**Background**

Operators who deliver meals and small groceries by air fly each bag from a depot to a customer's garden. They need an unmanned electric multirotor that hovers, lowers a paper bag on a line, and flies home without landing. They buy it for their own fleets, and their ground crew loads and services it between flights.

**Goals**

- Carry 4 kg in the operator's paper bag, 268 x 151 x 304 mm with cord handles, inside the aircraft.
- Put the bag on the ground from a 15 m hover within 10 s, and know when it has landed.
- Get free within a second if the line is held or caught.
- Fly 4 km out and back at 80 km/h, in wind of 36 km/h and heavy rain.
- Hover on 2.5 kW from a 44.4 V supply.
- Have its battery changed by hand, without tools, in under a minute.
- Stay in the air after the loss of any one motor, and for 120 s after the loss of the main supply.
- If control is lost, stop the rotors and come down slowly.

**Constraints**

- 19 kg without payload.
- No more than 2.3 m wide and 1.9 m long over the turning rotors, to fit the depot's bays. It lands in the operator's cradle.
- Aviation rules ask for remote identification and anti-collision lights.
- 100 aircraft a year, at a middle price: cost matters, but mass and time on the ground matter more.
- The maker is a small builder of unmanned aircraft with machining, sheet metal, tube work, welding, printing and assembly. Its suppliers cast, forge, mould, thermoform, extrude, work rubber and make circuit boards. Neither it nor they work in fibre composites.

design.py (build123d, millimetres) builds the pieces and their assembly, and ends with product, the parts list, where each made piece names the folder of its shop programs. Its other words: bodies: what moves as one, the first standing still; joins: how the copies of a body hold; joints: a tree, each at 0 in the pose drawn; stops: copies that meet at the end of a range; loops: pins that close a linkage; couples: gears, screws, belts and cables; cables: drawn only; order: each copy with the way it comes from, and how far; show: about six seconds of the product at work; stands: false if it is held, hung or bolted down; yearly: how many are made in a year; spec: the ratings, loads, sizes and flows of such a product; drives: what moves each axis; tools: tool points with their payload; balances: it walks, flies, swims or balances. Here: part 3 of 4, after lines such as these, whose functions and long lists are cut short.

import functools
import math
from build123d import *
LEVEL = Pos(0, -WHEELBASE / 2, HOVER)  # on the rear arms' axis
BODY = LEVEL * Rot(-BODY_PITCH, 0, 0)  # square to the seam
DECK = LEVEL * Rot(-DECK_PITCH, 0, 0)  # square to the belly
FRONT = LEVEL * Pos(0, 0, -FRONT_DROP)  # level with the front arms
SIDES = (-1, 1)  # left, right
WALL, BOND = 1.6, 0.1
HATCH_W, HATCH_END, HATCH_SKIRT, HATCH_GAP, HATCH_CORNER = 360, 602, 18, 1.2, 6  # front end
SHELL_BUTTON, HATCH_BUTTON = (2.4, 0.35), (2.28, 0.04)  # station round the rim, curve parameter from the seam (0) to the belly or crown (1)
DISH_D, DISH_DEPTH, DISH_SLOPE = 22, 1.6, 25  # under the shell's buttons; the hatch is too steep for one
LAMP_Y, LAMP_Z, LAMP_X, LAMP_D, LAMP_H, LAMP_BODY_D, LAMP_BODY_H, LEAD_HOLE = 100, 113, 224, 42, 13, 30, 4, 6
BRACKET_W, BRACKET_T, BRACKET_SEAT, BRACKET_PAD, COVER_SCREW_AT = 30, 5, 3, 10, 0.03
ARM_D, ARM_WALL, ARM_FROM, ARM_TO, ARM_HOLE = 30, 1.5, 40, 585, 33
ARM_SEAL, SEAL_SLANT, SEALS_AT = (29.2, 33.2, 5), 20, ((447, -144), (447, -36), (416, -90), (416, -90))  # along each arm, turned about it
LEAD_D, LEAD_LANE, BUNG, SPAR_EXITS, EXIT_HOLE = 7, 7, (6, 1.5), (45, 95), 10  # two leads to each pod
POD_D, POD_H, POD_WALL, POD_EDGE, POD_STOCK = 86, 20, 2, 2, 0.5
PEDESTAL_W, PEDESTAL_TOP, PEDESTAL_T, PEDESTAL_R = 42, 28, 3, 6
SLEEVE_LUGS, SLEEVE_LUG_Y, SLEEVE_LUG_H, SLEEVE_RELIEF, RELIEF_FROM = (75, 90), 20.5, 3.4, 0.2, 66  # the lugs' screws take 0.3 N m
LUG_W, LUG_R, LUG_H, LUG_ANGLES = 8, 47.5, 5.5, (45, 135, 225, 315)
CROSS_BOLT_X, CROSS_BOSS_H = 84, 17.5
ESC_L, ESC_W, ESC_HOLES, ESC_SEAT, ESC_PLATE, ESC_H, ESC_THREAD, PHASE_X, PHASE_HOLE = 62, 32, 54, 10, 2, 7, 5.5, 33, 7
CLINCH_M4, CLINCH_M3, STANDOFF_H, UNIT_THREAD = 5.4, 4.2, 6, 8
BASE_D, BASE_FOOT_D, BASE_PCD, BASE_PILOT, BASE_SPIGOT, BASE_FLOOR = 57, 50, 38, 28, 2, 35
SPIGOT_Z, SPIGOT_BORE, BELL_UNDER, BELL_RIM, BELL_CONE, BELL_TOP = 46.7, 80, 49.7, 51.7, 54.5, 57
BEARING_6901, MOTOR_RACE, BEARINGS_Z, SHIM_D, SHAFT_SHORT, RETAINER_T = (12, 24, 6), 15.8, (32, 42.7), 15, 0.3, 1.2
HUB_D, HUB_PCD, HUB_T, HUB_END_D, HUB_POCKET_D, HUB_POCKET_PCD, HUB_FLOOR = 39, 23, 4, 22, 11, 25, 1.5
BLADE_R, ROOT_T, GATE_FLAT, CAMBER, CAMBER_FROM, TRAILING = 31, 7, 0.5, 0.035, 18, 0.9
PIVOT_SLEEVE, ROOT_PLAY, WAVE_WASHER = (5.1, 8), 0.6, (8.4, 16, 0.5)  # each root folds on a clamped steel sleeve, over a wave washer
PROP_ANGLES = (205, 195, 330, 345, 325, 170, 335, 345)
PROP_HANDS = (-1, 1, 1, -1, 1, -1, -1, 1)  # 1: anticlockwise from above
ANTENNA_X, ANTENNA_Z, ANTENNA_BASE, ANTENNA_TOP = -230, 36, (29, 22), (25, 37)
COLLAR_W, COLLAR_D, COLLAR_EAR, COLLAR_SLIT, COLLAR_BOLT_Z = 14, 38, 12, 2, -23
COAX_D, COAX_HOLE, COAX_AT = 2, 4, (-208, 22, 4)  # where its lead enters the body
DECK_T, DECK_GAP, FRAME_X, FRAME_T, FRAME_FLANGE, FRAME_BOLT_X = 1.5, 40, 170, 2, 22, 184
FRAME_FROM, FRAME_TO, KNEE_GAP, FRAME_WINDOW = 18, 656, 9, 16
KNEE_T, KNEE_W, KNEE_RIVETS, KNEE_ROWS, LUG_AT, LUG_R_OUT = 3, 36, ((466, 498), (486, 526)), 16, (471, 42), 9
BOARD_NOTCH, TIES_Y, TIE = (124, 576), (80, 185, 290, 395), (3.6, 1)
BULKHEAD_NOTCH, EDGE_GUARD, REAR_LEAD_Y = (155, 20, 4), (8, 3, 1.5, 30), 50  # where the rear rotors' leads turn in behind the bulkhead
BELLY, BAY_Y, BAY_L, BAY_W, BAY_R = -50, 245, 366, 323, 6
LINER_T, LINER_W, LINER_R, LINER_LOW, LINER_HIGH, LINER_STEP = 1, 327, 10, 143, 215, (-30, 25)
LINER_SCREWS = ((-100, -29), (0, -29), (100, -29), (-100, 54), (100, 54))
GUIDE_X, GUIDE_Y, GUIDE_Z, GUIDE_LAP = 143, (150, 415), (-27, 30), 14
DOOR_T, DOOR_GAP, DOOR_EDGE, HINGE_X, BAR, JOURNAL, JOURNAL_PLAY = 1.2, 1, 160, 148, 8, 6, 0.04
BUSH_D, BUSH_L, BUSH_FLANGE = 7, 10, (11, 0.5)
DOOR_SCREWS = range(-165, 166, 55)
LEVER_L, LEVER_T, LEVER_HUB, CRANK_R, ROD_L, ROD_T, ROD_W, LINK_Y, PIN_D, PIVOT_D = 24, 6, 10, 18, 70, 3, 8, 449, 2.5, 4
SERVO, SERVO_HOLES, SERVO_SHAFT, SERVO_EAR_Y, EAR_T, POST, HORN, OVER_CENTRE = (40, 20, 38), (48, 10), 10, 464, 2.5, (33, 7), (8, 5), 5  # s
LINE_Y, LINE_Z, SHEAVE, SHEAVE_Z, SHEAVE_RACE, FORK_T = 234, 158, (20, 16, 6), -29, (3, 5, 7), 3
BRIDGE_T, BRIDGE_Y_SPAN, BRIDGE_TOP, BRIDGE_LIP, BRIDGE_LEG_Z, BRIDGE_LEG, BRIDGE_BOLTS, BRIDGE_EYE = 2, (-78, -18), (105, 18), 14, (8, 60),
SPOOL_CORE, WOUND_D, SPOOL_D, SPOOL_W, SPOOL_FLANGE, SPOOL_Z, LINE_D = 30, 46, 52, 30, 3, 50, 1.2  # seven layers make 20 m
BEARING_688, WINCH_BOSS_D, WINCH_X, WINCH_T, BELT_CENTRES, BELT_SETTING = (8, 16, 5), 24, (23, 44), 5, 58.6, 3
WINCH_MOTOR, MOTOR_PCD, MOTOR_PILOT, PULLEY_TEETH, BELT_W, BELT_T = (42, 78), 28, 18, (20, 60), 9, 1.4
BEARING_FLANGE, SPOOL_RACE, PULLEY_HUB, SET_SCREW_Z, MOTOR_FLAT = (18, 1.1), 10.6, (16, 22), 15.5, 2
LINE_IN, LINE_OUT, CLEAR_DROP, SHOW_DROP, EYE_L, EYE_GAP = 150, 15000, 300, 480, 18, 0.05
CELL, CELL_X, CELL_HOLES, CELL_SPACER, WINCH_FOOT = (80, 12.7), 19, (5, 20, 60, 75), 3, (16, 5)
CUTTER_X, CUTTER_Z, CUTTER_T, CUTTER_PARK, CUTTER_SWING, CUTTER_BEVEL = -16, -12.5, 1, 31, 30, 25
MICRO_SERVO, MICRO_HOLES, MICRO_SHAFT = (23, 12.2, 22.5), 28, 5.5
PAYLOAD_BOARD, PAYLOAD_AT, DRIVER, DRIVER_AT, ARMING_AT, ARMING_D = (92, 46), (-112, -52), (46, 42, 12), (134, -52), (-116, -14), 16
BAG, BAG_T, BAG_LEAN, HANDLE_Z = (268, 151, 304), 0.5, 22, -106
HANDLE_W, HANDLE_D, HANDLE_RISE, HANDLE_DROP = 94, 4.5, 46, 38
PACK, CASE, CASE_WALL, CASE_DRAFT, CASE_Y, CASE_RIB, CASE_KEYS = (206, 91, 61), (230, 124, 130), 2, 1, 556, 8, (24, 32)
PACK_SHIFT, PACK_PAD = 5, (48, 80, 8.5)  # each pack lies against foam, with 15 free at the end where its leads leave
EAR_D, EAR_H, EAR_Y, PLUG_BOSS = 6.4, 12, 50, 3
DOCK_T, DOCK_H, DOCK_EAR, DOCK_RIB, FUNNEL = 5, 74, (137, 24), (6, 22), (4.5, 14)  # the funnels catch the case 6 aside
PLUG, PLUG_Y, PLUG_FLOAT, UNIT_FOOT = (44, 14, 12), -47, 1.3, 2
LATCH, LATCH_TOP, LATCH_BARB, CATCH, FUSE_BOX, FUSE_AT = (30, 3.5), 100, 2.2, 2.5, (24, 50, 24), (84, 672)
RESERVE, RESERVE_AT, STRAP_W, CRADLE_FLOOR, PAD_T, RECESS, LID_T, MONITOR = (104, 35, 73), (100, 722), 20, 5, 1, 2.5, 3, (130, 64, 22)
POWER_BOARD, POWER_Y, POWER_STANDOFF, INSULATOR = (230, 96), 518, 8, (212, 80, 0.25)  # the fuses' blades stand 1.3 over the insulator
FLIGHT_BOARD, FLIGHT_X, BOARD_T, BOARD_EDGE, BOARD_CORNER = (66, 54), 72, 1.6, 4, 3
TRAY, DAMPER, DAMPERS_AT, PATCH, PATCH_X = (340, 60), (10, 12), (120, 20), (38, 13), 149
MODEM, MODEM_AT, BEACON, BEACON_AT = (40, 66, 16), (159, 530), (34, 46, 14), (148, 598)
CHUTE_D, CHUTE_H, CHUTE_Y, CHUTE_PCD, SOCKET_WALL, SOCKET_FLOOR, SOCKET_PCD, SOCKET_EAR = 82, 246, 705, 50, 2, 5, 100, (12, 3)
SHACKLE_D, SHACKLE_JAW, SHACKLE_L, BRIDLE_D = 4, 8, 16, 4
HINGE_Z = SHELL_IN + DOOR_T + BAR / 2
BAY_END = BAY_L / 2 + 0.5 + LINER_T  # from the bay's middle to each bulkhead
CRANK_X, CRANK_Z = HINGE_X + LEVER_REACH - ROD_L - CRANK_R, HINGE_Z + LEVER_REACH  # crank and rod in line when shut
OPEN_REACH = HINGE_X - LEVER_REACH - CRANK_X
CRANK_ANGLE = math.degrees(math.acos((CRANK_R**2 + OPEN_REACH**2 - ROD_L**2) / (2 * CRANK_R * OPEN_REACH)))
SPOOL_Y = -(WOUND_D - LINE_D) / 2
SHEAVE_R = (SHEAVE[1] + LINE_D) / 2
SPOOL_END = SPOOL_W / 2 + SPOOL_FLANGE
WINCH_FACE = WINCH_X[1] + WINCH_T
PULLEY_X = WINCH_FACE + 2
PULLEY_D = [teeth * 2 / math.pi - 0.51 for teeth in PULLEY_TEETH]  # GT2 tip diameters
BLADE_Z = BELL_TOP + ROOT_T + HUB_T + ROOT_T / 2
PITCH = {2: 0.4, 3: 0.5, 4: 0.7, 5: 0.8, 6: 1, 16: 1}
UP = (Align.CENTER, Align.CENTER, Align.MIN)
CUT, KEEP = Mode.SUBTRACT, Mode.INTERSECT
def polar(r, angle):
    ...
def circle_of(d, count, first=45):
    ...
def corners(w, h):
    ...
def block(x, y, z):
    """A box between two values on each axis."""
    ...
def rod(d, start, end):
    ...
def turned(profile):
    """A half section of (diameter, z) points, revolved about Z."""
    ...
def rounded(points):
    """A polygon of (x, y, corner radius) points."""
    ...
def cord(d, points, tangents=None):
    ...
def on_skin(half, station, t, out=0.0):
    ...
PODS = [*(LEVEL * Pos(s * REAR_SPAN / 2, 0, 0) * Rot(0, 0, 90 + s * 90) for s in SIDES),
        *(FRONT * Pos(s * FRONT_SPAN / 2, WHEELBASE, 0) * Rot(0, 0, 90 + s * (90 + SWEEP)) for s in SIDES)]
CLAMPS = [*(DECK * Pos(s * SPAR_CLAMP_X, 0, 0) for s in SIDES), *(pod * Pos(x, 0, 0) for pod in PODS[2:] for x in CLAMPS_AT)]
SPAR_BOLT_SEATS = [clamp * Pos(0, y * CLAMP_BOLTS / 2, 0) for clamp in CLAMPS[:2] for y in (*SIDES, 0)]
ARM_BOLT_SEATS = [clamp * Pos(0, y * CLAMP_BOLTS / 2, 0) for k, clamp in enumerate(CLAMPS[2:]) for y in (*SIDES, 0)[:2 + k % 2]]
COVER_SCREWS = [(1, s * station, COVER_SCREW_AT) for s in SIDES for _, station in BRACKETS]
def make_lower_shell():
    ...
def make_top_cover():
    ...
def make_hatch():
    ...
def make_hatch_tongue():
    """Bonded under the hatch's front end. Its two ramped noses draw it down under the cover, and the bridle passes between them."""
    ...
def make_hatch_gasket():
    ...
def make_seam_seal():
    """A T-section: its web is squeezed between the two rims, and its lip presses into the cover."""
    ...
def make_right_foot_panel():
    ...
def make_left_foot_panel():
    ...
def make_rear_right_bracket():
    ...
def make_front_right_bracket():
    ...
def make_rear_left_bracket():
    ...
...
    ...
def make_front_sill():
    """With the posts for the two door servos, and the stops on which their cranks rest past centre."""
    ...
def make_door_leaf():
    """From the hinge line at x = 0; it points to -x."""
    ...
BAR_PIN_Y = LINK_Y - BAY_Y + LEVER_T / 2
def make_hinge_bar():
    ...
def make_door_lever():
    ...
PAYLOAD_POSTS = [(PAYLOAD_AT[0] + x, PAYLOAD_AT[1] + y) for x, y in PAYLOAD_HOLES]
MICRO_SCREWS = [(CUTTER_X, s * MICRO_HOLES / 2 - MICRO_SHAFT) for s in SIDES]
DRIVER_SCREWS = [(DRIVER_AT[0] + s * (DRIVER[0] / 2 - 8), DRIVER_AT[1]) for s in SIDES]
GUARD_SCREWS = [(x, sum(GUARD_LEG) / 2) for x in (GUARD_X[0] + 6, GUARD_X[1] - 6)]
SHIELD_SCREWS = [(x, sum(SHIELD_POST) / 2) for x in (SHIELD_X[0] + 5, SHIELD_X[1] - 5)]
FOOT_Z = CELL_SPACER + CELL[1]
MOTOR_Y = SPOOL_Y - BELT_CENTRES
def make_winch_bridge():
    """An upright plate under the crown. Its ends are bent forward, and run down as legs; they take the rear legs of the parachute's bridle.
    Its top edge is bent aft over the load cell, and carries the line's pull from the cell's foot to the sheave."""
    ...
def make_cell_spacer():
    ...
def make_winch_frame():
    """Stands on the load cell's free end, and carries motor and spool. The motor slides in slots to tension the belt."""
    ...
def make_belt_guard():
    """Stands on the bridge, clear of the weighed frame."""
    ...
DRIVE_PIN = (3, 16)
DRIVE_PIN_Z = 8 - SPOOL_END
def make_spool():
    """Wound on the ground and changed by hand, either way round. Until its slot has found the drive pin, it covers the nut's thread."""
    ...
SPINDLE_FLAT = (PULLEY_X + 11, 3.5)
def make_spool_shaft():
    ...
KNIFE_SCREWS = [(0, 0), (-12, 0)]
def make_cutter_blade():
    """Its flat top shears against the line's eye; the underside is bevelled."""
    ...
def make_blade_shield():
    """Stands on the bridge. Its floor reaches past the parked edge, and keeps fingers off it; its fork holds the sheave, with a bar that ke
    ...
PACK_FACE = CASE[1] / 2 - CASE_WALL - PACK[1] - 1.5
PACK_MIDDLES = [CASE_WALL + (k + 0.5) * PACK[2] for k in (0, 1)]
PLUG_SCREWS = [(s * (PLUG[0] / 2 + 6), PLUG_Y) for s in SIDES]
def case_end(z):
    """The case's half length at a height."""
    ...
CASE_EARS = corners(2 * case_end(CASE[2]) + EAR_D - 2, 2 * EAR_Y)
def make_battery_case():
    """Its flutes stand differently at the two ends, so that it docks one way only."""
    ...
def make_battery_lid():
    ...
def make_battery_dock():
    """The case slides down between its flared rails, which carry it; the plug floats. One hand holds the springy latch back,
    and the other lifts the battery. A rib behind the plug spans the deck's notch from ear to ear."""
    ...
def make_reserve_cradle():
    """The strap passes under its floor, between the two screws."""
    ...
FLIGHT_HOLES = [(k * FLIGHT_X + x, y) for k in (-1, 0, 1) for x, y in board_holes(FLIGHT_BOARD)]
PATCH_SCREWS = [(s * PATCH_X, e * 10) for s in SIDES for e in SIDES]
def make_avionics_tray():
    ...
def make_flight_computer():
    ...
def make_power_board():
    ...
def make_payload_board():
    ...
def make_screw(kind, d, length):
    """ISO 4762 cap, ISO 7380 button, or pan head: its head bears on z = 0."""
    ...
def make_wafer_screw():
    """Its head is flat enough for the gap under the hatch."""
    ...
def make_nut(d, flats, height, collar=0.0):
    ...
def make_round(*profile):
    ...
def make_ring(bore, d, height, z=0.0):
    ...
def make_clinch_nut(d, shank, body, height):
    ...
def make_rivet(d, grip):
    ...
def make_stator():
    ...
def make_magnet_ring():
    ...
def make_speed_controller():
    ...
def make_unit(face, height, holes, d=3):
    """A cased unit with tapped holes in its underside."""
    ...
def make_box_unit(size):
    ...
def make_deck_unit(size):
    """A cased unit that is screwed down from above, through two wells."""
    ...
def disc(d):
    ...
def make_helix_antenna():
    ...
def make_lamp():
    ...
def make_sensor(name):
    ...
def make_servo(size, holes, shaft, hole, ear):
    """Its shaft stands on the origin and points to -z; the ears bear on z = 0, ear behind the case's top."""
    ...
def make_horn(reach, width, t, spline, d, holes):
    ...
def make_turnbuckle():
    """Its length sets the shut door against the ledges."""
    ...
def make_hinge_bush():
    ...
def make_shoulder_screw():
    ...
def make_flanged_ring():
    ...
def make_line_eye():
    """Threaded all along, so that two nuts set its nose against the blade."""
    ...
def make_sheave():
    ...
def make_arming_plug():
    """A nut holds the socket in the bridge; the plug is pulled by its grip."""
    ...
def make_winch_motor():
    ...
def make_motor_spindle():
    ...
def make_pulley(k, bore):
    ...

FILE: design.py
def make_belt():
    def loop(grow):
        (r0, r1), lean = (d / 2 + grow for d in PULLEY_D), math.degrees(math.acos((PULLEY_D[0] - PULLEY_D[1]) / 2 / BELT_CENTRES))
        (x0, y0), (x1, y1) = polar(r0, lean), polar(r1, lean)
        a, b, c, d = (x0 - BELT_CENTRES, y0), (x0 - BELT_CENTRES, -y0), (x1, -y1), (x1, y1)
        return Face(Wire([Edge.make_three_point_arc(a, (-BELT_CENTRES - r0, 0), b), Edge.make_line(b, c),
                          Edge.make_three_point_arc(c, (r1, 0), d), Edge.make_line(d, a)]))

    with BuildPart() as belt:
        extrude(loop(BELT_T), amount=BELT_W, dir=(0, 0, 1))
        extrude(loop(0), amount=BELT_W, dir=(0, 0, 1), mode=CUT)
    return belt.part


def make_load_cell():
    with BuildPart() as cell:
        add(block((0, CELL[0]), (-CELL[1] / 2, CELL[1] / 2), (0, CELL[1])))
        with BuildSketch(Plane.XZ):
            with Locations((CELL[0] / 2, CELL[1] / 2)):
                SlotOverall(22, 9)
        extrude(amount=CELL[1], both=True, mode=CUT)
        add([rod(d, (x, 0, 0), (x, 0, CELL[1])) for x, d in zip(CELL_HOLES, (4, 4, 5, 5))], mode=CUT)
    return cell.part


def make_block(size, r=3):
    with BuildPart() as part:
        Box(*size, align=UP)
        fillet(part.edges(), r)
    return part.part


def make_dock_plug():
    with BuildPart() as plug:
        add(block((-PLUG[0] / 2, PLUG[0] / 2), (-PLUG[1] / 2, PLUG[1] / 2), (-DOCK_T - 8, PLUG[2])))
        chamfer(plug.edges().group_by(Axis.Z)[-1], 1.5)
        add(Pos(0, 0, -DOCK_T - PLUG_BOSS - 2) * plate(panel((PLUG[0] + 22, PLUG[1]), 3), 2, [(3.2, [(x, 0) for x, _ in PLUG_SCREWS])]))
    return plug.part

def make_battery_socket():
    with BuildPart() as socket:
        add(block((-PLUG[0] / 2 - 5, PLUG[0] / 2 + 5), (-PLUG[1] / 2 - 4, PLUG[1] / 2 + 4), (0, PLUG[2] + 6)))
        add(block((-PLUG[0] / 2 - 0.2, PLUG[0] / 2 + 0.2), (-PLUG[1] / 2 - 0.2, PLUG[1] / 2 + 0.2), (0, PLUG[2])), mode=CUT)
    return socket.part


def make_grommet():
    return make_round((5.5, -POD_WALL - 1), (PHASE_HOLE + 2, -POD_WALL - 1), (PHASE_HOLE + 2, -POD_WALL), (PHASE_HOLE, -POD_WALL), (PHASE_HOLE, 0), (PHASE_HOLE + 2, 0), (PHASE_HOLE + 2, 1), (5.5, 1))


def make_arm_seal():
    """Lines the hole where an arm, which runs along x, passes the slanting shell."""
    with BuildPart() as seal:
        add(rod(ARM_SEAL[1], (-ARM_D, 0, 0), (ARM_D, 0, 0)) - rod(ARM_SEAL[0], (-ARM_D, 0, 0), (ARM_D, 0, 0)))
        add(Rot(0, 0, -SEAL_SLANT) * block((0, ARM_SEAL[2]), (-ARM_D, ARM_D), (-ARM_D, ARM_D)), mode=KEEP)
    return seal.part


def make_arm_bung():
    """Shuts the tube's inner end at z = 0, and grips both leads."""
    bore, (depth, rim) = ARM_D - 2 * ARM_WALL, BUNG
    with BuildPart() as bung:
        add(turned([(0, -depth), (bore - 1, -depth), (bore + 1.6, 1.5 - depth), (bore + 1.6, 0), (ARM_D, 0), (ARM_D, rim), (0, rim)]))
        with GridLocations(0, 2 * LEAD_LANE, 1, 2):
            Hole(LEAD_D / 2)
    return bung.part


def make_cable_tie():
    """Through a window of the right side frame, and round its upper flange and the leads on it."""
    web, edge, top, sill = FRAME_X - 0.2, FRAME_X + FRAME_FLANGE + 0.2, DECK_GAP / 2 + 21, FRAME_WINDOW / 2 - 0.3
    inside = rounded([(web, sill, 0.2), (web + 3, sill, 0.2), (edge, DECK_GAP / 2 - FRAME_T - 0.3, 0.5), (edge, DECK_GAP / 2 + 2, 0.5),
                      (edge - 2, top, 3), (web + 3, top, 3), (web, DECK_GAP / 2 + 2, 3)])
    with BuildPart() as tie:
        with BuildSketch(Plane.XZ):
            add(Face(inside.outer_wire().offset_2d(TIE[1]), [inside.outer_wire()]))
        extrude(amount=TIE[0] / 2, both=True)
    return tie.part


def make_edge_guard():
    """Stuck over the cut edge of a bulkhead's notch, which lies on x = 0, and round on to the face that the leads pass."""
    width, depth, t, length = EDGE_GUARD
    with BuildPart() as guard:
        with BuildSketch():
            add(rounded([(0, 0, 0), (t, 0, 0), (t, depth, t), (t - width, depth, 0), (t - width, depth - t, 0), (0, depth - t, 0)]))
        extrude(amount=length / 2, both=True)
    return guard.part


def make_shackle():
    """Its pin lies along z, and its bow points to +x."""
    reach, half = SHACKLE_L + (SHACKLE_D - SHACKLE_JAW) / 2, (SHACKLE_JAW + SHACKLE_D) / 2
    with BuildPart() as shackle:
        with BuildLine(Plane.XZ) as bow:
            Line((0, half), (reach, half))
            ThreePointArc((reach, half), (reach + half, 0), (reach, -half))
            Line((reach, -half), (0, -half))
        with BuildSketch(Plane((0, 0, half), z_dir=(1, 0, 0))):
            Circle(SHACKLE_D / 2 - 0.1)
        sweep(path=bow.wire())
        with Locations((0, 0, half), (0, 0, -half)):
            Cylinder(SHACKLE_D, SHACKLE_D)
        Hole(SHACKLE_D / 2)
    return shackle.part


def make_shackle_pin():
    end = SHACKLE_JAW / 2 + SHACKLE_D
    return make_round((0, -end), (SHACKLE_D - 0.9, -end), (SHACKLE_D, 0.5 - end), (SHACKLE_D, end), (7, end), (7, end + 3), (0, end + 3))


def make_strap():
    half, top = RESERVE[1] / 2 + 2.5, CRADLE_FLOOR + PAD_T + RESERVE[2]
    with BuildPart() as strap:
        for grow, mode in ((1.2, Mode.ADD), (0, CUT)):
            section = rounded([(-half - grow, 2 - grow, 0.2 + grow), (half + grow, 2 - grow, 0.2 + grow), (half + grow, top + grow, 4 + grow), (-half - grow, top + grow, 4 + grow)])
            extrude(Plane.YZ * section, amount=STRAP_W / 2, both=True, mode=mode)
    return strap.part


def make_bag():
    """From the middle of its rear top edge; the bottom's folded flaps lap over each other."""
    w, d, h = BAG
    with BuildPart() as bag:
        add(block((-w / 2, w / 2), (0, d), (-h, 0)))
        add(block((BAG_T - w / 2, w / 2 - BAG_T), (BAG_T, d - BAG_T), (BAG_T - h, 0)), mode=CUT)
        with BuildSketch(Plane.XY.offset(-h)):
            Polygon((-w / 2, d), (-18, 0), (18, 0), (w / 2, d), align=None)
        extrude(amount=BAG_T, dir=(0, 0, -1))
        add([rod(HANDLE_D, (s * HANDLE_W / 2, -1, -HANDLE_DROP), (s * HANDLE_W / 2, d + 1, -HANDLE_DROP)) for s in SIDES], mode=CUT)
    return bag.part


HANDLE_OFF = HANDLE_D / 2 + 1.5  # the cord's middle, clear of the paper


def make_bag_handle():
    """From the line through its two eyelets; the knots lie toward +y."""
    half, top = HANDLE_W / 2, HANDLE_DROP + HANDLE_RISE
    arch = [(half, 0), (half + 1, 25), (half + 1, top - 32), (half - 9, top - 13), (half - 27, top - 3)]
    points = [(x, -HANDLE_OFF, z) for x, z in arch + [(0, top)] + [(-x, z) for x, z in arch[::-1]]]
    knot = [(0, -7), (5, -7), (8, -5), (8, -2), (7, -0.1), (HANDLE_D - 0.2, -0.1), (HANDLE_D - 0.2, BAG_T + 0.1), (8, BAG_T + 0.1), (8, 4), (0, 5)]
    with BuildPart() as handle:
        add(cord(HANDLE_D, points))
        add([Pos(s * half, 0, 0) * Rot(-90, 0, 0) * turned(knot) for s in SIDES])
    return handle.part


# ---------------------------------------------------------------- Where each copy sits

FLIP, OVER, ABOUT, ALONG_X, ALONG_Y = Rot(180, 0, 0), Rot(0, 180, 0), Rot(0, 0, 180), Rot(0, 90, 0), Rot(-90, 0, 0)
DECK_IN, DECK_OUT = DECK_GAP / 2, DECK_GAP / 2 + DECK_T


def spread(frames, spots, z=0.0, turn=Rot()):
    """The same spots in each frame, at one height."""
    return [frame * Pos(x, y, z) * turn for frame in frames for x, y in spots]


def lifted(frames, z, turn=Rot()):
    return spread(frames, [(0, 0)], z, turn)


def aimed(frame, at, x_dir, z_dir):
    return frame * Plane(at, x_dir=x_dir, z_dir=z_dir).location


MOTORS = [pod * turn for pod in PODS for turn in (Rot(), FLIP)]  # upper and lower, pod by pod
ROTORS = [Pos(motor.position) * Rot(0, 0, angle) * (FLIP if k % 2 else Rot()) for k, (motor, angle) in enumerate(zip(MOTORS, PROP_ANGLES))]
BLADES = {hand: [Pos(MOTORS[k].position) * Rot(0, 0, PROP_ANGLES[k] + half) * Pos(BLADE_R, 0, (-BLADE_Z if k % 2 else BLADE_Z) + ROOT_PLAY / 2)
                 for k in range(len(MOTORS)) if PROP_HANDS[k] == hand for half in (0, 180)] for hand in SIDES}
BLADE_BOLTS, HUB_TOP = both_sides([(BLADE_R, 0)]), BELL_TOP + 2 * (ROOT_T + HUB_T)
FLANGES = [DECK * seat * Pos(s * FRAME_BOLT_X, 0, 0) for s in SIDES for seat in FRAME_SEATS]
BRACKET_FEET = [DECK * seat * Pos(s * FRAME_BOLT_X, 0, 0) for s in SIDES for seat in BRACKET_SEATS]
BULKHEADS = [DECK * Pos(0, BAY_Y, 0) * turn * Pos(0, BAY_END, 0) for turn in (ABOUT, Rot())]
SILLS = [DECK * Pos(0, BAY_Y, 0) * turn * Pos(0, BAY_L / 2, 0) for turn in (ABOUT, Rot())]
BRIDGE_FEET = [DECK * Pos(s * FRAME_X, y, z) * Rot(0, s * 90, 0) for s in SIDES for y, z in BRIDGE_SEATS]
DOORS = [DECK * Pos(s * HINGE_X, BAY_Y, HINGE_Z) * Rot(0, -s * 90, 0) for s in SIDES]
LEVERS = [aimed(door, (0, BAR_PIN_Y, 0), (s, 0, 1), (0, -s, 0)) for s, door in zip(SIDES, DOORS)]
SERVOS = [aimed(DECK, (s * CRANK_X, SERVO_EAR_Y, CRANK_Z), (s, 0, 0), (0, 1, 0)) for s in SIDES]
CRANK_PIN = polar(CRANK_R, CRANK_ANGLE)
HORNS = [aimed(DECK, (s * CRANK_X, LINK_Y, CRANK_Z), (s * CRANK_PIN[0], 0, CRANK_PIN[1]), (0, 1, 0)) for s in SIDES]
RODS = [aimed(DECK, (s * (CRANK_X + CRANK_PIN[0]), LINK_Y - 0.1, CRANK_Z + CRANK_PIN[1]), (s * (OPEN_REACH - CRANK_PIN[0]), 0, -CRANK_PIN[1]), (0, -1, 0)) for s in SIDES]
SPINDLE = WINCH * Pos(0, SPOOL_Y, SPOOL_Z) * ALONG_X
WINCH_DRIVE = WINCH * Pos(0, MOTOR_Y, SPOOL_Z) * ALONG_X
SPOOL_BEARINGS = [SPINDLE * Pos(0, 0, WINCH_X[0]), SPINDLE * Pos(0, 0, WINCH_FACE) * FLIP]
CUTTER = WINCH * Pos(CUTTER_X, 0, CUTTER_Z) * Rot(0, 0, -CUTTER_PARK)
SHEAVE_AXLE = WINCH * Pos(0, -SHEAVE_R, SHEAVE_Z) * ALONG_X
ANCHORS = [*(aimed(DECK, (s * (FRAME_X - KNEE_T / 2), KNEE_EYE.Y, KNEE_EYE.Z), (0, 1, 2), (-s, 0, 0)) for s in SIDES),
           *(aimed(WINCH, (s * (FRAME_X - BRIDGE_T / 2), *BRIDGE_EYE), (0, 0, -1), (-s, 0, 0)) for s in SIDES)]
TRAY_SEAT = DECK * Pos(0, 0, DECK_OUT + DAMPER[1])
DOCK = FRONT * Pos(0, CASE_Y, DECK_OUT + DOCK_T)
CRADLES = spread([FRONT], both_sides([RESERVE_AT]), DECK_OUT)
ANTENNA = LEVEL * Pos(ANTENNA_X, 0, 0)
HANDLE = LEVEL * Pos(0, LINE_Y, HANDLE_Z)  # where the line is tied
LOAD = HANDLE * Rot(-BAG_LEAN, 0, 0) * Pos(0, HANDLE_OFF, -HANDLE_RISE)
BUTTONS = {-1: [BODY * on_skin(-1, s * SHELL_BUTTON[0], SHELL_BUTTON[1], -DISH_DEPTH) for s in SIDES],
           1: [BODY * on_skin(1, s * HATCH_BUTTON[0], HATCH_BUTTON[1], HATCH_GAP + WALL) for s in SIDES]}
COVER_SEATS = [BODY * on_skin(*spot) for spot in COVER_SCREWS]

PLACES = {
    **{name: [BODY] for name in ("Lower shell", "Top cover", "Hatch", "Hatch tongue", "Hatch gasket", "Seam seal", "Left foot panel", "Right foot panel",
                                 "Left latch loop", "Right latch loop", "Left lamp seat", "Right lamp seat", "Parachute cap", "Cap seal", "Slot strip", "Sensor frame", "Sensor panel")},
    **{name: [DECK] for name in ("Left side frame", "Right side frame", "Rear left bracket", "Front left bracket", "Rear right bracket", "Front right bracket")},
    **{name: [seat] for name, seat in SENSOR_SEATS.items()},
    "Panel screw": lifted(SENSOR_FIXINGS, 0, FLIP),
    "Antenna grommet": [BODY * Pos(*COAX_AT) * ALONG_X],
    "Shell button": BUTTONS[-1],
    "Hatch button": BUTTONS[1],
    "Button screw, nylon patch": lifted(BUTTONS[-1], -WALL, FLIP) + lifted(BUTTONS[1], -WALL - 3 * BOND, FLIP),
    "Lamp": [BODY * Pos(s * LAMP_X, LAMP_Y, LAMP_Z) * Rot(0, s * 90, 0) for s in SIDES],
    "Cover screw, nylon patch": COVER_SEATS,
    "Bracket insert": lifted(COVER_SEATS, -WALL - 2 * BOND),
    "Bracket screw, thread lock": lifted(BRACKET_FEET, DECK_IN + BRACKET_SEAT),
    "Bracket nut": lifted(BRACKET_FEET, DECK_IN - FRAME_T, FLIP),
    "Antenna bracket": [ANTENNA],
    "Helical antenna": lifted([ANTENNA], ANTENNA_Z),
    "Antenna screw, nylon patch": spread([ANTENNA], both_sides([(10, 0)]), ANTENNA_Z - 9, FLIP),
    "Collar screw": [ANTENNA * Pos(0, -COLLAR_EAR / 2, COLLAR_BOLT_Z) * ALONG_Y * FLIP],
    "Collar nut": [ANTENNA * Pos(0, COLLAR_EAR / 2, COLLAR_BOLT_Z) * ALONG_Y],
    # Frame
    "Upper gusset": [DECK * Pos(0, 0, DECK_OUT) * OVER, DECK * Pos(0, 0, DECK_IN)],
    "Lower gusset": [DECK * Pos(0, 0, -DECK_IN) * OVER, DECK * Pos(0, 0, -DECK_OUT)],
    "Knee plate": [aimed(DECK, (x, 0, 0), (0, 1, 0), (1, 0, 0)) for x in (-FRAME_X, FRAME_X - KNEE_T)],
    "Knee rivet": [DECK * Pos(s * (FRAME_X + FRAME_T), p.Y, p.Z) * Rot(0, s * 90, 0) for s in SIDES for p in KNEE_SEATS],
    "Front upper deck": lifted([FRONT], DECK_IN),
    "Front lower deck": lifted([FRONT], -DECK_OUT),
    "Bulkhead": BULKHEADS,
    "Bulkhead rivet": [DECK * Pos(s * (FRAME_X + FRAME_T), y, z) * Rot(0, s * 90, 0) for s in SIDES for y, z in BULKHEAD_SEATS],
    "Edge guard": [BULKHEADS[0] * Pos(s * BULKHEAD_NOTCH[0], 0, sum(BULKHEAD_NOTCH[1:]) + EDGE_GUARD[3] / 2) * turn for s, turn in zip(SIDES, (OVER, Rot()))],
    "Deck rivet": lifted(FLANGES, -DECK_OUT, FLIP),
    "Deck nut": lifted(FLANGES, DECK_IN - FRAME_T, FLIP),
    "Deck screw, thread lock": lifted(FLANGES, DECK_OUT),
    "Cable tie": [DECK * Pos(0, y, 0) * turn for turn in (ABOUT, Rot()) for y in TIES_Y],
    "Shackle": ANCHORS,
    "Shackle pin, thread lock": ANCHORS,
    "Root clamp": [clamp * turn for turn in (FLIP, Rot()) for clamp in CLAMPS],
    "Clamp bolt, thread lock": lifted(SPAR_BOLT_SEATS + ARM_BOLT_SEATS, DECK_OUT),
    "Clamp nut": lifted(SPAR_BOLT_SEATS + ARM_BOLT_SEATS, -DECK_OUT, FLIP),
    # Arms, pods and rotors
    "Rear spar": [LEVEL],
    "Front arm": PODS[2:],
    "Arm seal": [pod * Pos(x, 0, 0) * Rot(angle, 0, 0) for pod, (x, angle) in zip(PODS, SEALS_AT)],
    "Arm bung": [pod * Pos(ARM_TO, 0, 0) * ALONG_X for pod in PODS[2:]],
    "Spar grommet": [LEVEL * Pos(x, ARM_D / 2 - 2.5, 0) * ALONG_Y for x, d, *_ in SPAR_HOLES if d == EXIT_HOLE],
    "Pod half": MOTORS,
    "Lug screw, thread lock": spread(MOTORS, LUGS[2:], LUG_H),
    "Sleeve screw": spread(PODS, SLEEVE_BOLTS, SLEEVE_LUG_H),
    "Sleeve nut": spread(PODS, SLEEVE_BOLTS, -SLEEVE_LUG_H, FLIP),
    "Cross bolt": spread(PODS, [(CROSS_BOLT_X, 0)], CROSS_BOSS_H),
    "Cross nut": spread(PODS, [(CROSS_BOLT_X, 0)], -CROSS_BOSS_H, FLIP),
    "Speed controller": lifted(MOTORS, ESC_SEAT - ESC_PLATE),
    "Controller screw, thread lock": spread(MOTORS, ESC_SCREWS, ESC_SEAT - ESC_PLATE, FLIP),
    "Lead grommet": spread(MOTORS, [(PHASE_X, 0)], POD_H),
    "Motor base": MOTORS,
    "Motor screw, thread lock": spread(MOTORS, circle_of(BASE_PCD, 4), PEDESTAL_TOP - PEDESTAL_T, FLIP),
    "Stator": MOTORS,
    "Motor bearing outer ring": [motor * Pos(0, 0, z) for motor in MOTORS for z in BEARINGS_Z],
    "Motor bearing inner ring": [rotor * Pos(0, 0, z) for rotor in ROTORS for z in BEARINGS_Z],
    "Motor bell": ROTORS,
    "Magnet ring": ROTORS,
    "Motor shaft": ROTORS,
    "Motor shim": lifted(ROTORS, BASE_TOP),
    "Bearing spacer": lifted(ROTORS, BEARINGS_Z[1], FLIP),
    "Retaining washer": lifted(ROTORS, BEARINGS_Z[0], FLIP),
    "Retaining screw, thread lock": lifted(ROTORS, BEARINGS_Z[0] - RETAINER_T, FLIP),
    "Blade clamp": [rotor * Pos(0, 0, BELL_TOP + k * (ROOT_T + HUB_T)) for rotor in ROTORS for k in (0, 1)],
    "Anticlockwise blade": BLADES[1],
    "Clockwise blade": BLADES[-1],
    "Blade sleeve": spread(ROTORS, BLADE_BOLTS, BLADE_Z - ROOT_T / 2),
    "Blade washer": [place for k, rotor in enumerate(ROTORS) for place in spread([rotor], BLADE_BOLTS, BLADE_Z + SIDES[k % 2] * ROOT_T / 2, FLIP if k % 2 else Rot())],
    "Blade bolt": spread(ROTORS, BLADE_BOLTS, HUB_TOP),
    "Blade nut": spread(ROTORS, BLADE_BOLTS, BELL_TOP + ROOT_T, FLIP),
    "Hub screw, thread lock": spread(ROTORS, circle_of(HUB_PCD, 4), HUB_TOP),
    # Bay and doors
    "Bay liner": [DECK * Pos(0, BAY_Y, 0)],
    "Bay guide": [DECK * Pos(0, sum(GUIDE_Y) / 2, 0) * turn for turn in (ABOUT, Rot())],
    "Sill screw": [wall * Pos(x, -LINER_T, z) * ALONG_Y * FLIP for wall in BULKHEADS for x, z in LINER_SCREWS[:3]],
    "Liner screw, nylon patch": [wall * Pos(x, -LINER_T, z) * ALONG_Y * FLIP for wall in BULKHEADS for x, z in LINER_SCREWS[3:]],
    "Liner nut": [wall * Pos(x, DECK_T, z) * ALONG_Y for wall in BULKHEADS for x, z in LINER_SCREWS[3:]],
    "Rear sill": SILLS[:1],
    "Front sill": SILLS[1:],
    "Hinge bush": [end * Pos(s * HINGE_X, -BUSH_FLANGE[1], HINGE_Z) * ALONG_Y for end in SILLS for s in SIDES],
    "Hinge bar": DOORS,
    "Door leaf": [door * Pos(0, 0, -BAR / 2 - DOOR_T) * turn for door, turn in zip(DOORS, (ABOUT, Rot()))],
    "Door screw, thread lock": spread(DOORS, [(0, y) for y in DOOR_SCREWS], -BAR / 2 - DOOR_T, FLIP),
    "Door lever": LEVERS,
    "Lever pin": [door * Pos(0, BAR_PIN_Y, -LEVER_HUB / 2) for door in DOORS],
    "Pushrod": RODS,
    "Crank pivot, thread lock": lifted(RODS, ROD_T + 0.1),
    "Lever pivot, thread lock": spread(RODS, [(ROD_L, 0)], ROD_T + 0.1),
    "Door servo": SERVOS,
    "Door horn": HORNS,
    "Servo screw": spread(SERVOS, [(x - SERVO_SHAFT, y) for x, y in corners(*SERVO_HOLES)], EAR_T),
    # Winch
    "Winch bridge": [WINCH],
    "Bridge screw, thread lock": lifted(BRIDGE_FEET, FRAME_T),
    "Bridge nut": lifted(BRIDGE_FEET, -BRIDGE_T, FLIP),
    "Cell spacer": [WINCH * Pos(CELL_X + sum(CELL_HOLES[2:]) / 2, 0, 0)],
    "Load cell": [WINCH * Pos(CELL_X, 0, CELL_SPACER)],
    "Cell screw, thread lock": spread([WINCH], [(CELL_X + x, 0) for x in CELL_HOLES[2:]], -BRIDGE_T, FLIP),
    "Winch frame": [WINCH],
    "Winch screw, thread lock": spread([WINCH], [(CELL_X + x, 0) for x in CELL_HOLES[:2]], FOOT_Z + WINCH_FOOT[1]),
    "Spool bearing outer ring": lifted(SPOOL_BEARINGS, BEARING_688[2] - BEARING_FLANGE[1], FLIP),
    "Spool bearing inner ring": lifted(SPOOL_BEARINGS, BEARING_688[2] - BEARING_FLANGE[1], FLIP),
    "Spool shaft": [SPINDLE],
    "Drive pin": [SPINDLE * Pos(-DRIVE_PIN[1] / 2, 0, DRIVE_PIN_Z) * ALONG_X],
    "Spool": [SPINDLE],
    "Wound line": lifted([SPINDLE], -SPOOL_W / 2),
    "Spool nut": lifted([SPINDLE], -SPOOL_END, FLIP),
    "Spool pulley": lifted([SPINDLE], PULLEY_X),
    "Winch motor": lifted([WINCH_DRIVE], WINCH_X[1]),
    "Winch spindle": lifted([WINCH_DRIVE], WINCH_X[1]),
    "Winch motor screw, thread lock": spread([WINCH_DRIVE], circle_of(MOTOR_PCD, 4), WINCH_FACE),
    "Motor pulley": lifted([WINCH_DRIVE], PULLEY_X),
    "Pulley set screw, thread lock": [shaft * Pos(flat + 6, 0, PULLEY_X + SET_SCREW_Z) * ALONG_X for shaft, flat in ((SPINDLE, SPINDLE_FLAT[1]), (WINCH_DRIVE, MOTOR_FLAT))],
    "Belt": [aimed(WINCH, (PULLEY_X + 1.5, SPOOL_Y, SPOOL_Z), (0, 1, 0), (1, 0, 0))],
    "Belt guard": [WINCH],
    "Guard screw": spread([WINCH], GUARD_SCREWS, -BRIDGE_T, FLIP),
    "Line eye": lifted([WINCH], CUTTER_Z + EYE_GAP),
    "Eye nut": [WINCH, WINCH * Pos(0, 0, -BRIDGE_T) * FLIP],
    "Cutter servo": [WINCH * Pos(CUTTER_X, 0, -BRIDGE_T - EAR_T) * Rot(0, 0, 90)],
    "Cutter horn": [CUTTER],
    "Cutter servo screw, thread lock": spread([WINCH], MICRO_SCREWS),
    "Cutter servo nut": spread([WINCH], MICRO_SCREWS, -BRIDGE_T - EAR_T, FLIP),
    "Cutter blade": lifted([CUTTER], -CUTTER_T),
    "Cutter screw, thread lock": spread([CUTTER], KNIFE_SCREWS, -CUTTER_T, FLIP),
    "Blade shield": [WINCH],
    "Shield screw": spread([WINCH], SHIELD_SCREWS),
    "Sheave": [SHEAVE_AXLE],
    "Sheave inner ring": lifted([SHEAVE_AXLE], -SHEAVE_RACE[2] / 2),
    "Sheave screw": lifted([SHEAVE_AXLE], -SHEAVE_RACE[2] / 2 - FORK_T, FLIP),
    "Sheave nut": lifted([SHEAVE_AXLE], SHEAVE_RACE[2] / 2 + FORK_T),
    "Winch driver": [WINCH * Pos(*DRIVER_AT, 0)],
    "Driver screw, thread lock": spread([WINCH], DRIVER_SCREWS, -BRIDGE_T, FLIP),
    "Payload board": [WINCH * Pos(*PAYLOAD_AT, STANDOFF_H - BRIDGE_T)],
    "Payload standoff": spread([WINCH], PAYLOAD_POSTS, -BRIDGE_T),
    "Payload board screw, thread lock": spread([WINCH], PAYLOAD_POSTS, STANDOFF_H - BRIDGE_T + BOARD_T),
    "Arming plug": [WINCH * Pos(*ARMING_AT, 0)],
    "Arming nut": [WINCH * Pos(*ARMING_AT, -BRIDGE_T) * FLIP],
    "Bag": [LOAD],
    "Bag handle": [LOAD * Pos(0, 0, -HANDLE_DROP), LOAD * Pos(0, BAG[1] - BAG_T, -HANDLE_DROP) * Rot(0, 180, 0)],
    # Supply and avionics
    "Power board": [FRONT * Pos(0, POWER_Y, POWER_STANDOFF - DECK_OUT)],
    "Power standoff": spread([FRONT], POWER_HOLES, -DECK_OUT),
    "Insulator": [FRONT * Pos(0, POWER_Y, -DECK_IN)],
    "Power board screw, thread lock": spread([FRONT], POWER_HOLES, POWER_STANDOFF - DECK_OUT + BOARD_T),
    "Battery dock": [DOCK],
    "Dock screw, thread lock": spread([DOCK], DOCK_BOLTS, -RECESS),
    "Dock nut": spread([DOCK], DOCK_BOLTS, -DOCK_T - DECK_T, FLIP),
    "Dock plug": [DOCK * Pos(0, PLUG_Y, 0)],
    "Plug screw": spread([DOCK], PLUG_SCREWS, -DOCK_T - PLUG_BOSS - 2, FLIP),
    "Battery case": [DOCK],
    "Battery socket": [DOCK * Pos(0, PLUG_Y, CASE_WALL)],
    "Battery pack": [DOCK * Pos(-s * PACK_SHIFT, PACK_FACE + PACK[1] / 2, CASE_WALL + k * PACK[2]) for k, s in enumerate(SIDES)],
    "Pack pad": [DOCK * Pos(-s * (case_end(z) - CASE_WALL), PACK_FACE + PACK[1] / 2, z) * Rot(0, s * (90 - CASE_DRAFT), 0) for s, z in zip(SIDES, PACK_MIDDLES)],
    "Battery monitor": [DOCK * Pos(0, PACK_FACE, CASE[2] / 2) * ALONG_Y * FLIP],
    "Battery lid": lifted([DOCK], CASE[2]),
    "Lid screw": spread([DOCK], CASE_EARS, CASE[2] + LID_T),
    "Reserve cradle": CRADLES,
    "Cradle screw, thread lock": spread([FRONT], CRADLE_SCREWS, DECK_OUT + CRADLE_FLOOR - RECESS),
    "Cradle nut": spread([FRONT], CRADLE_SCREWS, DECK_IN, FLIP),
    "Cradle pad": lifted(CRADLES, CRADLE_FLOOR),
    "Reserve pack": lifted(CRADLES, CRADLE_FLOOR + PAD_T),
    "Reserve strap": CRADLES,
    "Modem": spread([FRONT], both_sides([MODEM_AT]), DECK_OUT),
    "Beacon": [FRONT * Pos(-BEACON_AT[0], BEACON_AT[1], DECK_OUT)],
    "Crash detector": [FRONT * Pos(*BEACON_AT, DECK_OUT)],
    "Reserve fuse": spread([FRONT], both_sides([FUSE_AT]), DECK_OUT),
    "Unit screw, nylon patch": spread([FRONT], UNIT_SCREWS, DECK_OUT + UNIT_FOOT),
    "Unit nut": spread([FRONT], UNIT_SCREWS, DECK_IN, FLIP),
    "Parachute": [CHUTE],
    "Parachute screw, thread lock": spread([CHUTE], CHUTE_BOLTS, RECESS - SOCKET_FLOOR, FLIP),
    "Parachute socket": [CHUTE],
    "Socket screw, thread lock": spread([CHUTE], SOCKET_BOLTS, SOCKET_TOP + SOCKET_EAR[1]),
    "Socket nut": spread([CHUTE], SOCKET_BOLTS, SOCKET_TOP - DECK_T, FLIP),
    "Damper": spread([DECK], DAMPERS, DECK_OUT),
    "Damper foot screw, thread lock": spread([DECK], DAMPERS, DECK_IN, FLIP),
    "Tray screw, thread lock": spread([TRAY_SEAT], DAMPERS, DECK_T),
    "Avionics tray": [TRAY_SEAT],
    "Flight standoff": spread([TRAY_SEAT], FLIGHT_HOLES),

    "Flight computer": spread([TRAY_SEAT], [(k * FLIGHT_X, 0) for k in (-1, 0, 1)], STANDOFF_H),
    "Flight board screw, thread lock": spread([TRAY_SEAT], FLIGHT_HOLES, STANDOFF_H + BOARD_T),
    "Patch antenna": spread([TRAY_SEAT], both_sides([(PATCH_X, 0)]), DECK_T),
    "Patch screw, nylon patch": spread([TRAY_SEAT], PATCH_SCREWS, 0, FLIP),
}


def placed(piece, name):
    return [place * piece for place in PLACES[name]]


if __name__ == "__main__":
    lock_nut, rivet, standoff = make_nut(3, 5.5, 2.4, 1.6), make_rivet(4, DECK_T + FRAME_T), make_ring(3, CLINCH_M3, STANDOFF_H)
    clinch_m3, clinch_m4 = make_clinch_nut(3, CLINCH_M3, 6.3, 1.5), make_clinch_nut(4, CLINCH_M4, 7.9, 2)
    assembly = Compound(children=[
        *placed(make_lower_shell(), "Lower shell"),  # Lower shell
        *placed(make_top_cover(), "Top cover"),  # Top cover
        *placed(make_hatch(), "Hatch"),  # Hatch
        *placed(make_hatch_tongue(), "Hatch tongue"),  # Hatch tongue
        *placed(make_hatch_gasket(), "Hatch gasket"),  # Hatch gasket
        *placed(make_cap_seal(), "Cap seal"),  # Cap seal
        *placed(make_slot_strip(), "Slot strip"),  # Slot strip
        *placed(make_seam_seal(), "Seam seal"),  # Seam seal
        *placed(make_left_foot_panel(), "Left foot panel"),  # Left foot panel
        *placed(make_right_foot_panel(), "Right foot panel"),  # Right foot panel
        *placed(make_sensor_frame(), "Sensor frame"),  # Sensor frame
        *placed(make_sensor_panel(), "Sensor panel"),  # Sensor panel
        *placed(make_screw("pan", 2.9, 9.5), "Panel screw"),  # Panel screw
        *placed(make_parachute_cap(), "Parachute cap"),  # Parachute cap
        *placed(make_left_lamp_seat(), "Left lamp seat"),  # Left lamp seat
        *placed(make_right_lamp_seat(), "Right lamp seat"),  # Right lamp seat
        *placed(make_lamp(), "Lamp"),  # Lamp
        *placed(make_shell_button(), "Shell button"),  # Shell button
        *placed(make_hatch_button(), "Hatch button"),  # Hatch button
        *placed(make_wafer_screw(), "Button screw, nylon patch"),  # Button screw, nylon patch
        *placed(make_left_latch_loop(), "Left latch loop"),  # Left latch loop
        *placed(make_right_latch_loop(), "Right latch loop"),  # Right latch loop
        *placed(make_rear_left_bracket(), "Rear left bracket"),  # Rear left bracket
        *placed(make_front_left_bracket(), "Front left bracket"),  # Front left bracket
        *placed(make_rear_right_bracket(), "Rear right bracket"),  # Rear right bracket
        *placed(make_front_right_bracket(), "Front right bracket"),  # Front right bracket
        *placed(make_ring(3, 4, 4, -4), "Bracket insert"),  # Bracket insert
        *placed(make_screw("button", 4, 8), "Bracket screw, thread lock"),  # Bracket screw, thread lock
        *placed(clinch_m4, "Bracket nut"),  # Bracket nut
        *placed(make_screw("button", 3, 8), "Cover screw, nylon patch"),  # Cover screw, nylon patch
        *placed(make_sensor("Camera"), "Camera"),  # Camera
        *placed(make_sensor("Spotlight"), "Spotlight"),  # Spotlight
        *placed(make_sensor("Rangefinder"), "Rangefinder"),  # Rangefinder
        *placed(make_arming_plug(), "Arming plug"),  # Arming plug
        *placed(make_nut(ARMING_D, 19, 3), "Arming nut"),  # Arming nut
        *placed(make_antenna_bracket(), "Antenna bracket"),  # Antenna bracket
        *placed(make_helix_antenna(), "Helical antenna"),  # Helical antenna
        *placed(make_ring(COAX_D, COAX_HOLE + 0.4, 5), "Antenna grommet"),  # Antenna grommet
        *placed(make_screw("cap", 3, 16), "Antenna screw, nylon patch"),  # Antenna screw, nylon patch
        *placed(make_screw("cap", 3, 20), "Collar screw"),  # Collar screw
        *placed(lock_nut, "Collar nut"),  # Collar nut
        *placed(make_left_side_frame(), "Left side frame"),  # Left side frame
        *placed(make_right_side_frame(), "Right side frame"),  # Right side frame
        *placed(make_upper_gusset(), "Upper gusset"),  # Upper gusset
        *placed(make_lower_gusset(), "Lower gusset"),  # Lower gusset
        *placed(make_knee_plate(), "Knee plate"),  # Knee plate
        *placed(make_rivet(4, KNEE_T + FRAME_T), "Knee rivet"),  # Knee rivet
        *placed(make_front_upper_deck(), "Front upper deck"),  # Front upper deck
        *placed(make_front_lower_deck(), "Front lower deck"),  # Front lower deck
        *placed(make_bulkhead(), "Bulkhead"),  # Bulkhead
        *placed(rivet, "Bulkhead rivet"),  # Bulkhead rivet
        *placed(make_edge_guard(), "Edge guard"),  # Edge guard
        *placed(rivet, "Deck rivet"),  # Deck rivet
        *placed(clinch_m4, "Deck nut"),  # Deck nut
        *placed(make_screw("button", 4, 8), "Deck screw, thread lock"),  # Deck screw, thread lock
        *placed(make_cable_tie(), "Cable tie"),  # Cable tie
        *placed(make_shackle(), "Shackle"),  # Shackle
        *placed(make_shackle_pin(), "Shackle pin, thread lock"),  # Shackle pin, thread lock
        *placed(make_root_clamp(), "Root clamp"),  # Root clamp
        *placed(make_screw("cap", 4, 45), "Clamp bolt, thread lock"),  # Clamp bolt, thread lock
        *placed(clinch_m4, "Clamp nut"),  # Clamp nut
        *placed(make_rear_spar(), "Rear spar"),  # Rear spar
        *placed(make_front_arm(), "Front arm"),  # Front arm
        *placed(make_arm_seal(), "Arm seal"),  # Arm seal
        *placed(make_arm_bung(), "Arm bung"),  # Arm bung
        *placed(make_ring(LEAD_D, EXIT_HOLE + 0.6, 4), "Spar grommet"),  # Spar grommet
        *placed(make_pod_half(), "Pod half"),  # Pod half
        *placed(make_screw("button", 3, 12), "Lug screw, thread lock"),  # Lug screw, thread lock
        *placed(make_screw("cap", 3, 12), "Sleeve screw"),  # Sleeve screw
        *placed(lock_nut, "Sleeve nut"),  # Sleeve nut
        *placed(make_screw("cap", 3, 45), "Cross bolt"),  # Cross bolt
        *placed(lock_nut, "Cross nut"),  # Cross nut
        *placed(make_speed_controller(), "Speed controller"),  # Speed controller
        *placed(make_screw("cap", 3, 6), "Controller screw, thread lock"),  # Controller screw, thread lock
        *placed(make_grommet(), "Lead grommet"),  # Lead grommet
        *placed(make_motor_base(), "Motor base"),  # Motor base
        *placed(make_screw("cap", 4, 10), "Motor screw, thread lock"),  # Motor screw, thread lock
        *placed(make_stator(), "Stator"),  # Stator
        *placed(make_ring(MOTOR_RACE + 0.2, *BEARING_6901[1:]), "Motor bearing outer ring"),  # Motor bearing outer ring
        *placed(make_ring(BEARING_6901[0], MOTOR_RACE, BEARING_6901[2]), "Motor bearing inner ring"),  # Motor bearing inner ring
        *placed(make_motor_bell(), "Motor bell"),  # Motor bell
        *placed(make_magnet_ring(), "Magnet ring"),  # Magnet ring
        *placed(make_motor_shaft(), "Motor shaft"),  # Motor shaft
        *placed(make_ring(BEARING_6901[0] + 0.1, SHIM_D, BELL_UNDER - BASE_TOP), "Motor shim"),  # Motor shim
        *placed(make_ring(BEARING_6901[0] + 0.1, SHIM_D, BEARINGS_Z[1] - BEARINGS_Z[0] - BEARING_6901[2]), "Bearing spacer"),  # Bearing spacer
        *placed(make_ring(5.3, SHIM_D, RETAINER_T), "Retaining washer"),  # Retaining washer
        *placed(make_screw("button", 5, 10), "Retaining screw, thread lock"),  # Retaining screw, thread lock
        *placed(make_blade_clamp(), "Blade clamp"),  # Blade clamp
        *placed(make_anticlockwise_blade(), "Anticlockwise blade"),  # Anticlockwise blade
        *placed(make_clockwise_blade(), "Clockwise blade"),  # Clockwise blade
        *placed(make_ring(*PIVOT_SLEEVE, ROOT_T), "Blade sleeve"),  # Blade sleeve
        *placed(make_ring(*WAVE_WASHER), "Blade washer"),  # Blade washer
        *placed(make_screw("button", 5, 25), "Blade bolt"),  # Blade bolt
        *placed(make_nut(5, 8, 4.7, 1.5), "Blade nut"),  # Blade nut
        *placed(make_screw("cap", 3, 28), "Hub screw, thread lock"),  # Hub screw, thread lock
        *placed(make_bay_liner(), "Bay liner"),  # Bay liner
        *placed(make_bay_guide(), "Bay guide"),  # Bay guide
        *placed(make_screw("button", 3, 6), "Liner screw, nylon patch"),  # Liner screw, nylon patch
        *placed(clinch_m3, "Liner nut"),  # Liner nut
        *placed(make_rear_sill(), "Rear sill"),  # Rear sill
        *placed(make_front_sill(), "Front sill"),  # Front sill
        *placed(make_screw("pan", 2.9, 9.5), "Sill screw"),  # Sill screw
        *placed(make_hinge_bush(), "Hinge bush"),  # Hinge bush
        *placed(make_hinge_bar(), "Hinge bar"),  # Hinge bar
        *placed(make_door_leaf(), "Door leaf"),  # Door leaf
        *placed(make_screw("button", 3, 8), "Door screw, thread lock"),  # Door screw, thread lock
        *placed(make_door_lever(), "Door lever"),  # Door lever
        *placed(make_ring(0, PIN_D, LEVER_HUB), "Lever pin"),  # Lever pin
        *placed(make_turnbuckle(), "Pushrod"),  # Pushrod
        *placed(make_shoulder_screw(), "Crank pivot, thread lock"),  # Crank pivot, thread lock
        *placed(make_shoulder_screw(), "Lever pivot, thread lock"),  # Lever pivot, thread lock
        *placed(make_servo(SERVO, SERVO_HOLES, SERVO_SHAFT, 4, 9), "Door servo"),  # Door servo
        *placed(make_horn(CRANK_R, *HORN, 4.8, 3, [(CRANK_R, 0)]), "Door horn"),  # Door horn
        *placed(make_screw("pan", 2.9, 9.5), "Servo screw"),  # Servo screw
        *placed(make_winch_bridge(), "Winch bridge"),  # Winch bridge
        *placed(make_screw("button", 4, 8), "Bridge screw, thread lock"),  # Bridge screw, thread lock
        *placed(clinch_m4, "Bridge nut"),  # Bridge nut
        *placed(make_cell_spacer(), "Cell spacer"),  # Cell spacer
        *placed(make_load_cell(), "Load cell"),  # Load cell
        *placed(make_screw("button", 5, 12), "Cell screw, thread lock"),  # Cell screw, thread lock
        *placed(make_winch_frame(), "Winch frame"),  # Winch frame
        *placed(make_screw("cap", 4, 12), "Winch screw, thread lock"),  # Winch screw, thread lock
        *placed(make_flanged_ring(), "Spool bearing outer ring"),  # Spool bearing outer ring
        *placed(make_ring(BEARING_688[0], SPOOL_RACE, BEARING_688[2]), "Spool bearing inner ring"),  # Spool bearing inner ring
        *placed(make_spool_shaft(), "Spool shaft"),  # Spool shaft
        *placed(make_ring(0, *DRIVE_PIN), "Drive pin"),  # Drive pin
        *placed(make_spool(), "Spool"),  # Spool
        *placed(make_round((6, 0), (12, 0), (12, 7.8), (24, 7.8), (24, 13.8), (6, 13.8)), "Spool nut"),  # Spool nut
        *placed(make_ring(SPOOL_CORE, WOUND_D, SPOOL_W), "Wound line"),  # Wound line
        *placed(make_pulley(1, BEARING_688[0]), "Spool pulley"),  # Spool pulley
        *placed(make_winch_motor(), "Winch motor"),  # Winch motor
        *placed(make_motor_spindle(), "Winch spindle"),  # Winch spindle
        *placed(make_screw("cap", 3, 10), "Winch motor screw, thread lock"),  # Winch motor screw, thread lock
        *placed(make_pulley(0, 5), "Motor pulley"),  # Motor pulley
        *placed(make_round((0, -6), (3.1, -6), (4, -5.5), (4, 0), (0, 0)), "Pulley set screw, thread lock"),  # Pulley set screw, thread lock
        *placed(make_belt(), "Belt"),  # Belt
        *placed(make_belt_guard(), "Belt guard"),  # Belt guard
        *placed(make_screw("pan", 2.9, 9.5), "Guard screw"),  # Guard screw
        *placed(make_line_eye(), "Line eye"),  # Line eye
        *placed(make_nut(6, 10, 3), "Eye nut"),  # Eye nut
        *placed(make_servo(MICRO_SERVO, (MICRO_HOLES, 0), MICRO_SHAFT, 2.2, 4), "Cutter servo"),  # Cutter servo
        *placed(make_horn(KNIFE_SCREWS[1][0], 8, 3, 4.8, 2, KNIFE_SCREWS), "Cutter horn"),  # Cutter horn
        *placed(make_screw("cap", 2, 8), "Cutter servo screw, thread lock"),  # Cutter servo screw, thread lock
        *placed(make_nut(2, 4, 1.6), "Cutter servo nut"),  # Cutter servo nut
        *placed(make_cutter_blade(), "Cutter blade"),  # Cutter blade
        *placed(make_screw("cap", 2, 4), "Cutter screw, thread lock"),  # Cutter screw, thread lock
        *placed(make_blade_shield(), "Blade shield"),  # Blade shield
        *placed(make_screw("pan", 2.9, 9.5), "Shield screw"),  # Shield screw
        *placed(make_sheave(), "Sheave"),  # Sheave
        *placed(make_ring(*SHEAVE_RACE), "Sheave inner ring"),  # Sheave inner ring
        *placed(make_screw("cap", 3, 20), "Sheave screw"),  # Sheave screw
        *placed(lock_nut, "Sheave nut"),  # Sheave nut
        *placed(make_box_unit(DRIVER), "Winch driver"),  # Winch driver
        *placed(make_screw("button", 3, 6), "Driver screw, thread lock"),  # Driver screw, thread lock
        *placed(make_payload_board(), "Payload board"),  # Payload board
        *placed(standoff, "Payload standoff"),  # Payload standoff
        *placed(make_screw("button", 3, 6), "Payload board screw, thread lock"),  # Payload board screw, thread lock
        *placed(make_bag(), "Bag"),  # Bag
        *placed(make_bag_handle(), "Bag handle"),  # Bag handle
        *placed(make_power_board(), "Power board"),  # Power board
        *placed(make_ring(3, CLINCH_M3, POWER_STANDOFF), "Power standoff"),  # Power standoff
        *placed(plate(panel(INSULATOR, 3), INSULATOR[2]), "Insulator"),  # Insulator
        *placed(make_screw("button", 3, 6), "Power board screw, thread lock"),  # Power board screw, thread lock
        *placed(make_battery_dock(), "Battery dock"),  # Battery dock
        *placed(make_screw("button", 4, 8), "Dock screw, thread lock"),  # Dock screw, thread lock
        *placed(clinch_m4, "Dock nut"),  # Dock nut
        *placed(make_dock_plug(), "Dock plug"),  # Dock plug
        *placed(make_screw("pan", 2.9, 9.5), "Plug screw"),  # Plug screw
        *placed(make_battery_case(), "Battery case"),  # Battery case
        *placed(make_battery_socket(), "Battery socket"),  # Battery socket
        *placed(make_block(PACK), "Battery pack"),  # Battery pack
        *placed(plate(panel(PACK_PAD, 2), PACK_PAD[2]), "Pack pad"),  # Pack pad
        *placed(make_block(MONITOR, 1), "Battery monitor"),  # Battery monitor
        *placed(make_battery_lid(), "Battery lid"),  # Battery lid
        *placed(make_screw("pan", 2.9, 9.5), "Lid screw"),  # Lid screw
        *placed(make_reserve_cradle(), "Reserve cradle"),  # Reserve cradle
        *placed(make_screw("button", 3, 8), "Cradle screw, thread lock"),  # Cradle screw, thread lock
        *placed(clinch_m3, "Cradle nut"),  # Cradle nut
        *placed(plate(panel(RESERVE, 1), PAD_T), "Cradle pad"),  # Cradle pad
        *placed(make_block(RESERVE), "Reserve pack"),  # Reserve pack
        *placed(make_strap(), "Reserve strap"),  # Reserve strap
        *placed(make_deck_unit(MODEM), "Modem"),  # Modem
        *placed(make_deck_unit(BEACON), "Beacon"),  # Beacon
        *placed(make_deck_unit(BEACON), "Crash detector"),  # Crash detector
        *placed(make_deck_unit(FUSE_BOX), "Reserve fuse"),  # Reserve fuse
        *placed(make_screw("button", 3, 6), "Unit screw, nylon patch"),  # Unit screw, nylon patch
        *placed(clinch_m3, "Unit nut"),  # Unit nut
        *placed(make_unit(disc(CHUTE_D), CHUTE_H, CHUTE_BOLTS, 4), "Parachute"),  # Parachute
        *placed(make_screw("button", 4, 8), "Parachute screw, thread lock"),  # Parachute screw, thread lock
        *placed(make_parachute_socket(), "Parachute socket"),  # Parachute socket
        *placed(make_screw("button", 3, 8), "Socket screw, thread lock"),  # Socket screw, thread lock
        *placed(clinch_m3, "Socket nut"),  # Socket nut
        *placed(make_ring(3, *DAMPER), "Damper"),  # Damper
        *placed(make_screw("button", 3, 6), "Damper foot screw, thread lock"),  # Damper foot screw, thread lock
        *placed(make_screw("button", 3, 6), "Tray screw, thread lock"),  # Tray screw, thread lock
        *placed(make_avionics_tray(), "Avionics tray"),  # Avionics tray
        *placed(make_flight_computer(), "Flight computer"),  # Flight computer
        *placed(standoff, "Flight standoff"),  # Flight standoff
        *placed(make_screw("button", 3, 6), "Flight board screw, thread lock"),  # Flight board screw, thread lock
        *placed(make_unit(disc(PATCH[0]), PATCH[1], [(0, -10), (0, 10)]), "Patch antenna"),  # Patch antenna
        *placed(make_screw("button", 3, 6), "Patch screw, nylon patch"),  # Patch screw, nylon patch
    ])


# ---------------------------------------------------------------- Pieces

BAR_ALLOY, HARD_ALLOY, SHEET_ALLOY, METAL = "aluminium 6061-T6", "aluminium 7075-T6", "aluminium 5052-H32", "aluminium"
GREEN, GREEN_PAINT, WHITE, IVORY, IVORY_PAINT, ARM_PAINT = "#78805a plastic", "#78805a paint", "#eeebe0 plastic", "#e4dccb plastic", "#e4dccb paint", "#e6e0d2 paint"
GREY, BLADE_GREY, BLACK, PAPER = "#948b7c paint", "#c9c9cb plastic", "#262823 plastic", "#f1f3e9 paint"
DOOR_SERVO, CUTTER_SERVO = "CAN servo 12 V 3 N m with position feedback", "micro servo 5 V 0.45 N m"
ROTOR_MOTOR = "frameless outrunner brushless motor 78 x 10, 36 slots, 42 poles, 44 V 1400 W, 100 rpm/V"
WINCH_UNIT = "brushless motor 48 V 200 W 0.32 N m with encoder and 0.5 N m spring-applied brake"
SPOOL_BEARING, PAPER_BAG = "flanged ball bearing F688-2RS 8 x 16 x 5", "paper carrier bag with cord handles"
SHACKLE, SHEAVE_UNIT = "D shackle 4 with screw pin, breaks at 6 kN", "grooved pulley 3 x 20 x 7 with sealed ball bearing"


def thread(d, start, end, male=False):
    return {"male": male, "d": d, "pitch": PITCH[d], "from": list(start), "to": list(end)}


def tapped_at(spots, d=3, depth=UNIT_THREAD):
    return [thread(d, (x, y, 0), (x, y, depth)) for x, y in spots]


def set_screw_hole(k, bore):
    return [thread(4, (PULLEY_HUB[k] / 2, 0, SET_SCREW_Z), (bore / 2, 0, SET_SCREW_Z))]


def made(name, material, finish, **more):
    return {name: {"folder": name.lower().replace(" ", "_"), "material": material, "finish": finish, **more}}


def bought(name, material=None, finish=None, grams=None, threads=None, **more):
    words = {"bought": name, "material": material, "finish": finish, "grams": grams, "threads": threads, **more}
    return {word: value for word, value in words.items() if value}


CELL_THREADS = [thread(d, (x, 0, 0), (x, 0, CELL[1])) for x, d in zip(CELL_HOLES, (4, 4, 5, 5))]
SHOULDER_SCREW = ("shoulder screw 4 x 3.2, M3", "stainless steel 303", "stainless steel", 1.3, [thread(3, (0, 0, -ROD_T - 0.2), (0, 0, -ROD_T - 5.2), True)])

# Screws that touch ASA, ABS or polycarbonate are locked by a nylon patch (DIN 267-28), since liquid thread lock cracks these.
PIECES = {
    **made("Lower shell", "ASA", GREEN),
    **made("Top cover", "ASA", WHITE),
    **made("Hatch", "ASA", WHITE),
    **made("Hatch tongue", "PA12", BLACK),
    "Hatch gasket": bought("soft foam sealing tape 6 x 1.6, self-adhesive, faced with slippery film", "foam", BLACK, 2),
    "Cap seal": bought("soft foam sealing tape 4 x 1.5, self-adhesive", "foam", WHITE, 0.3),
    "Slot strip": bought("soft EPDM T-section strip 18 x 3, 31 long, self-adhesive", "rubber EPDM", WHITE, 2),
    "Seam seal": bought("EPDM T-section sealing strip 12 x 3, self-adhesive", "rubber EPDM", WHITE, 55),
    **made("Left foot panel", "PA12", GREEN),
    **made("Right foot panel", "PA12", GREEN),
    **made("Sensor frame", "PA12", BLACK),
    **made("Sensor panel", "PA12", GREEN),
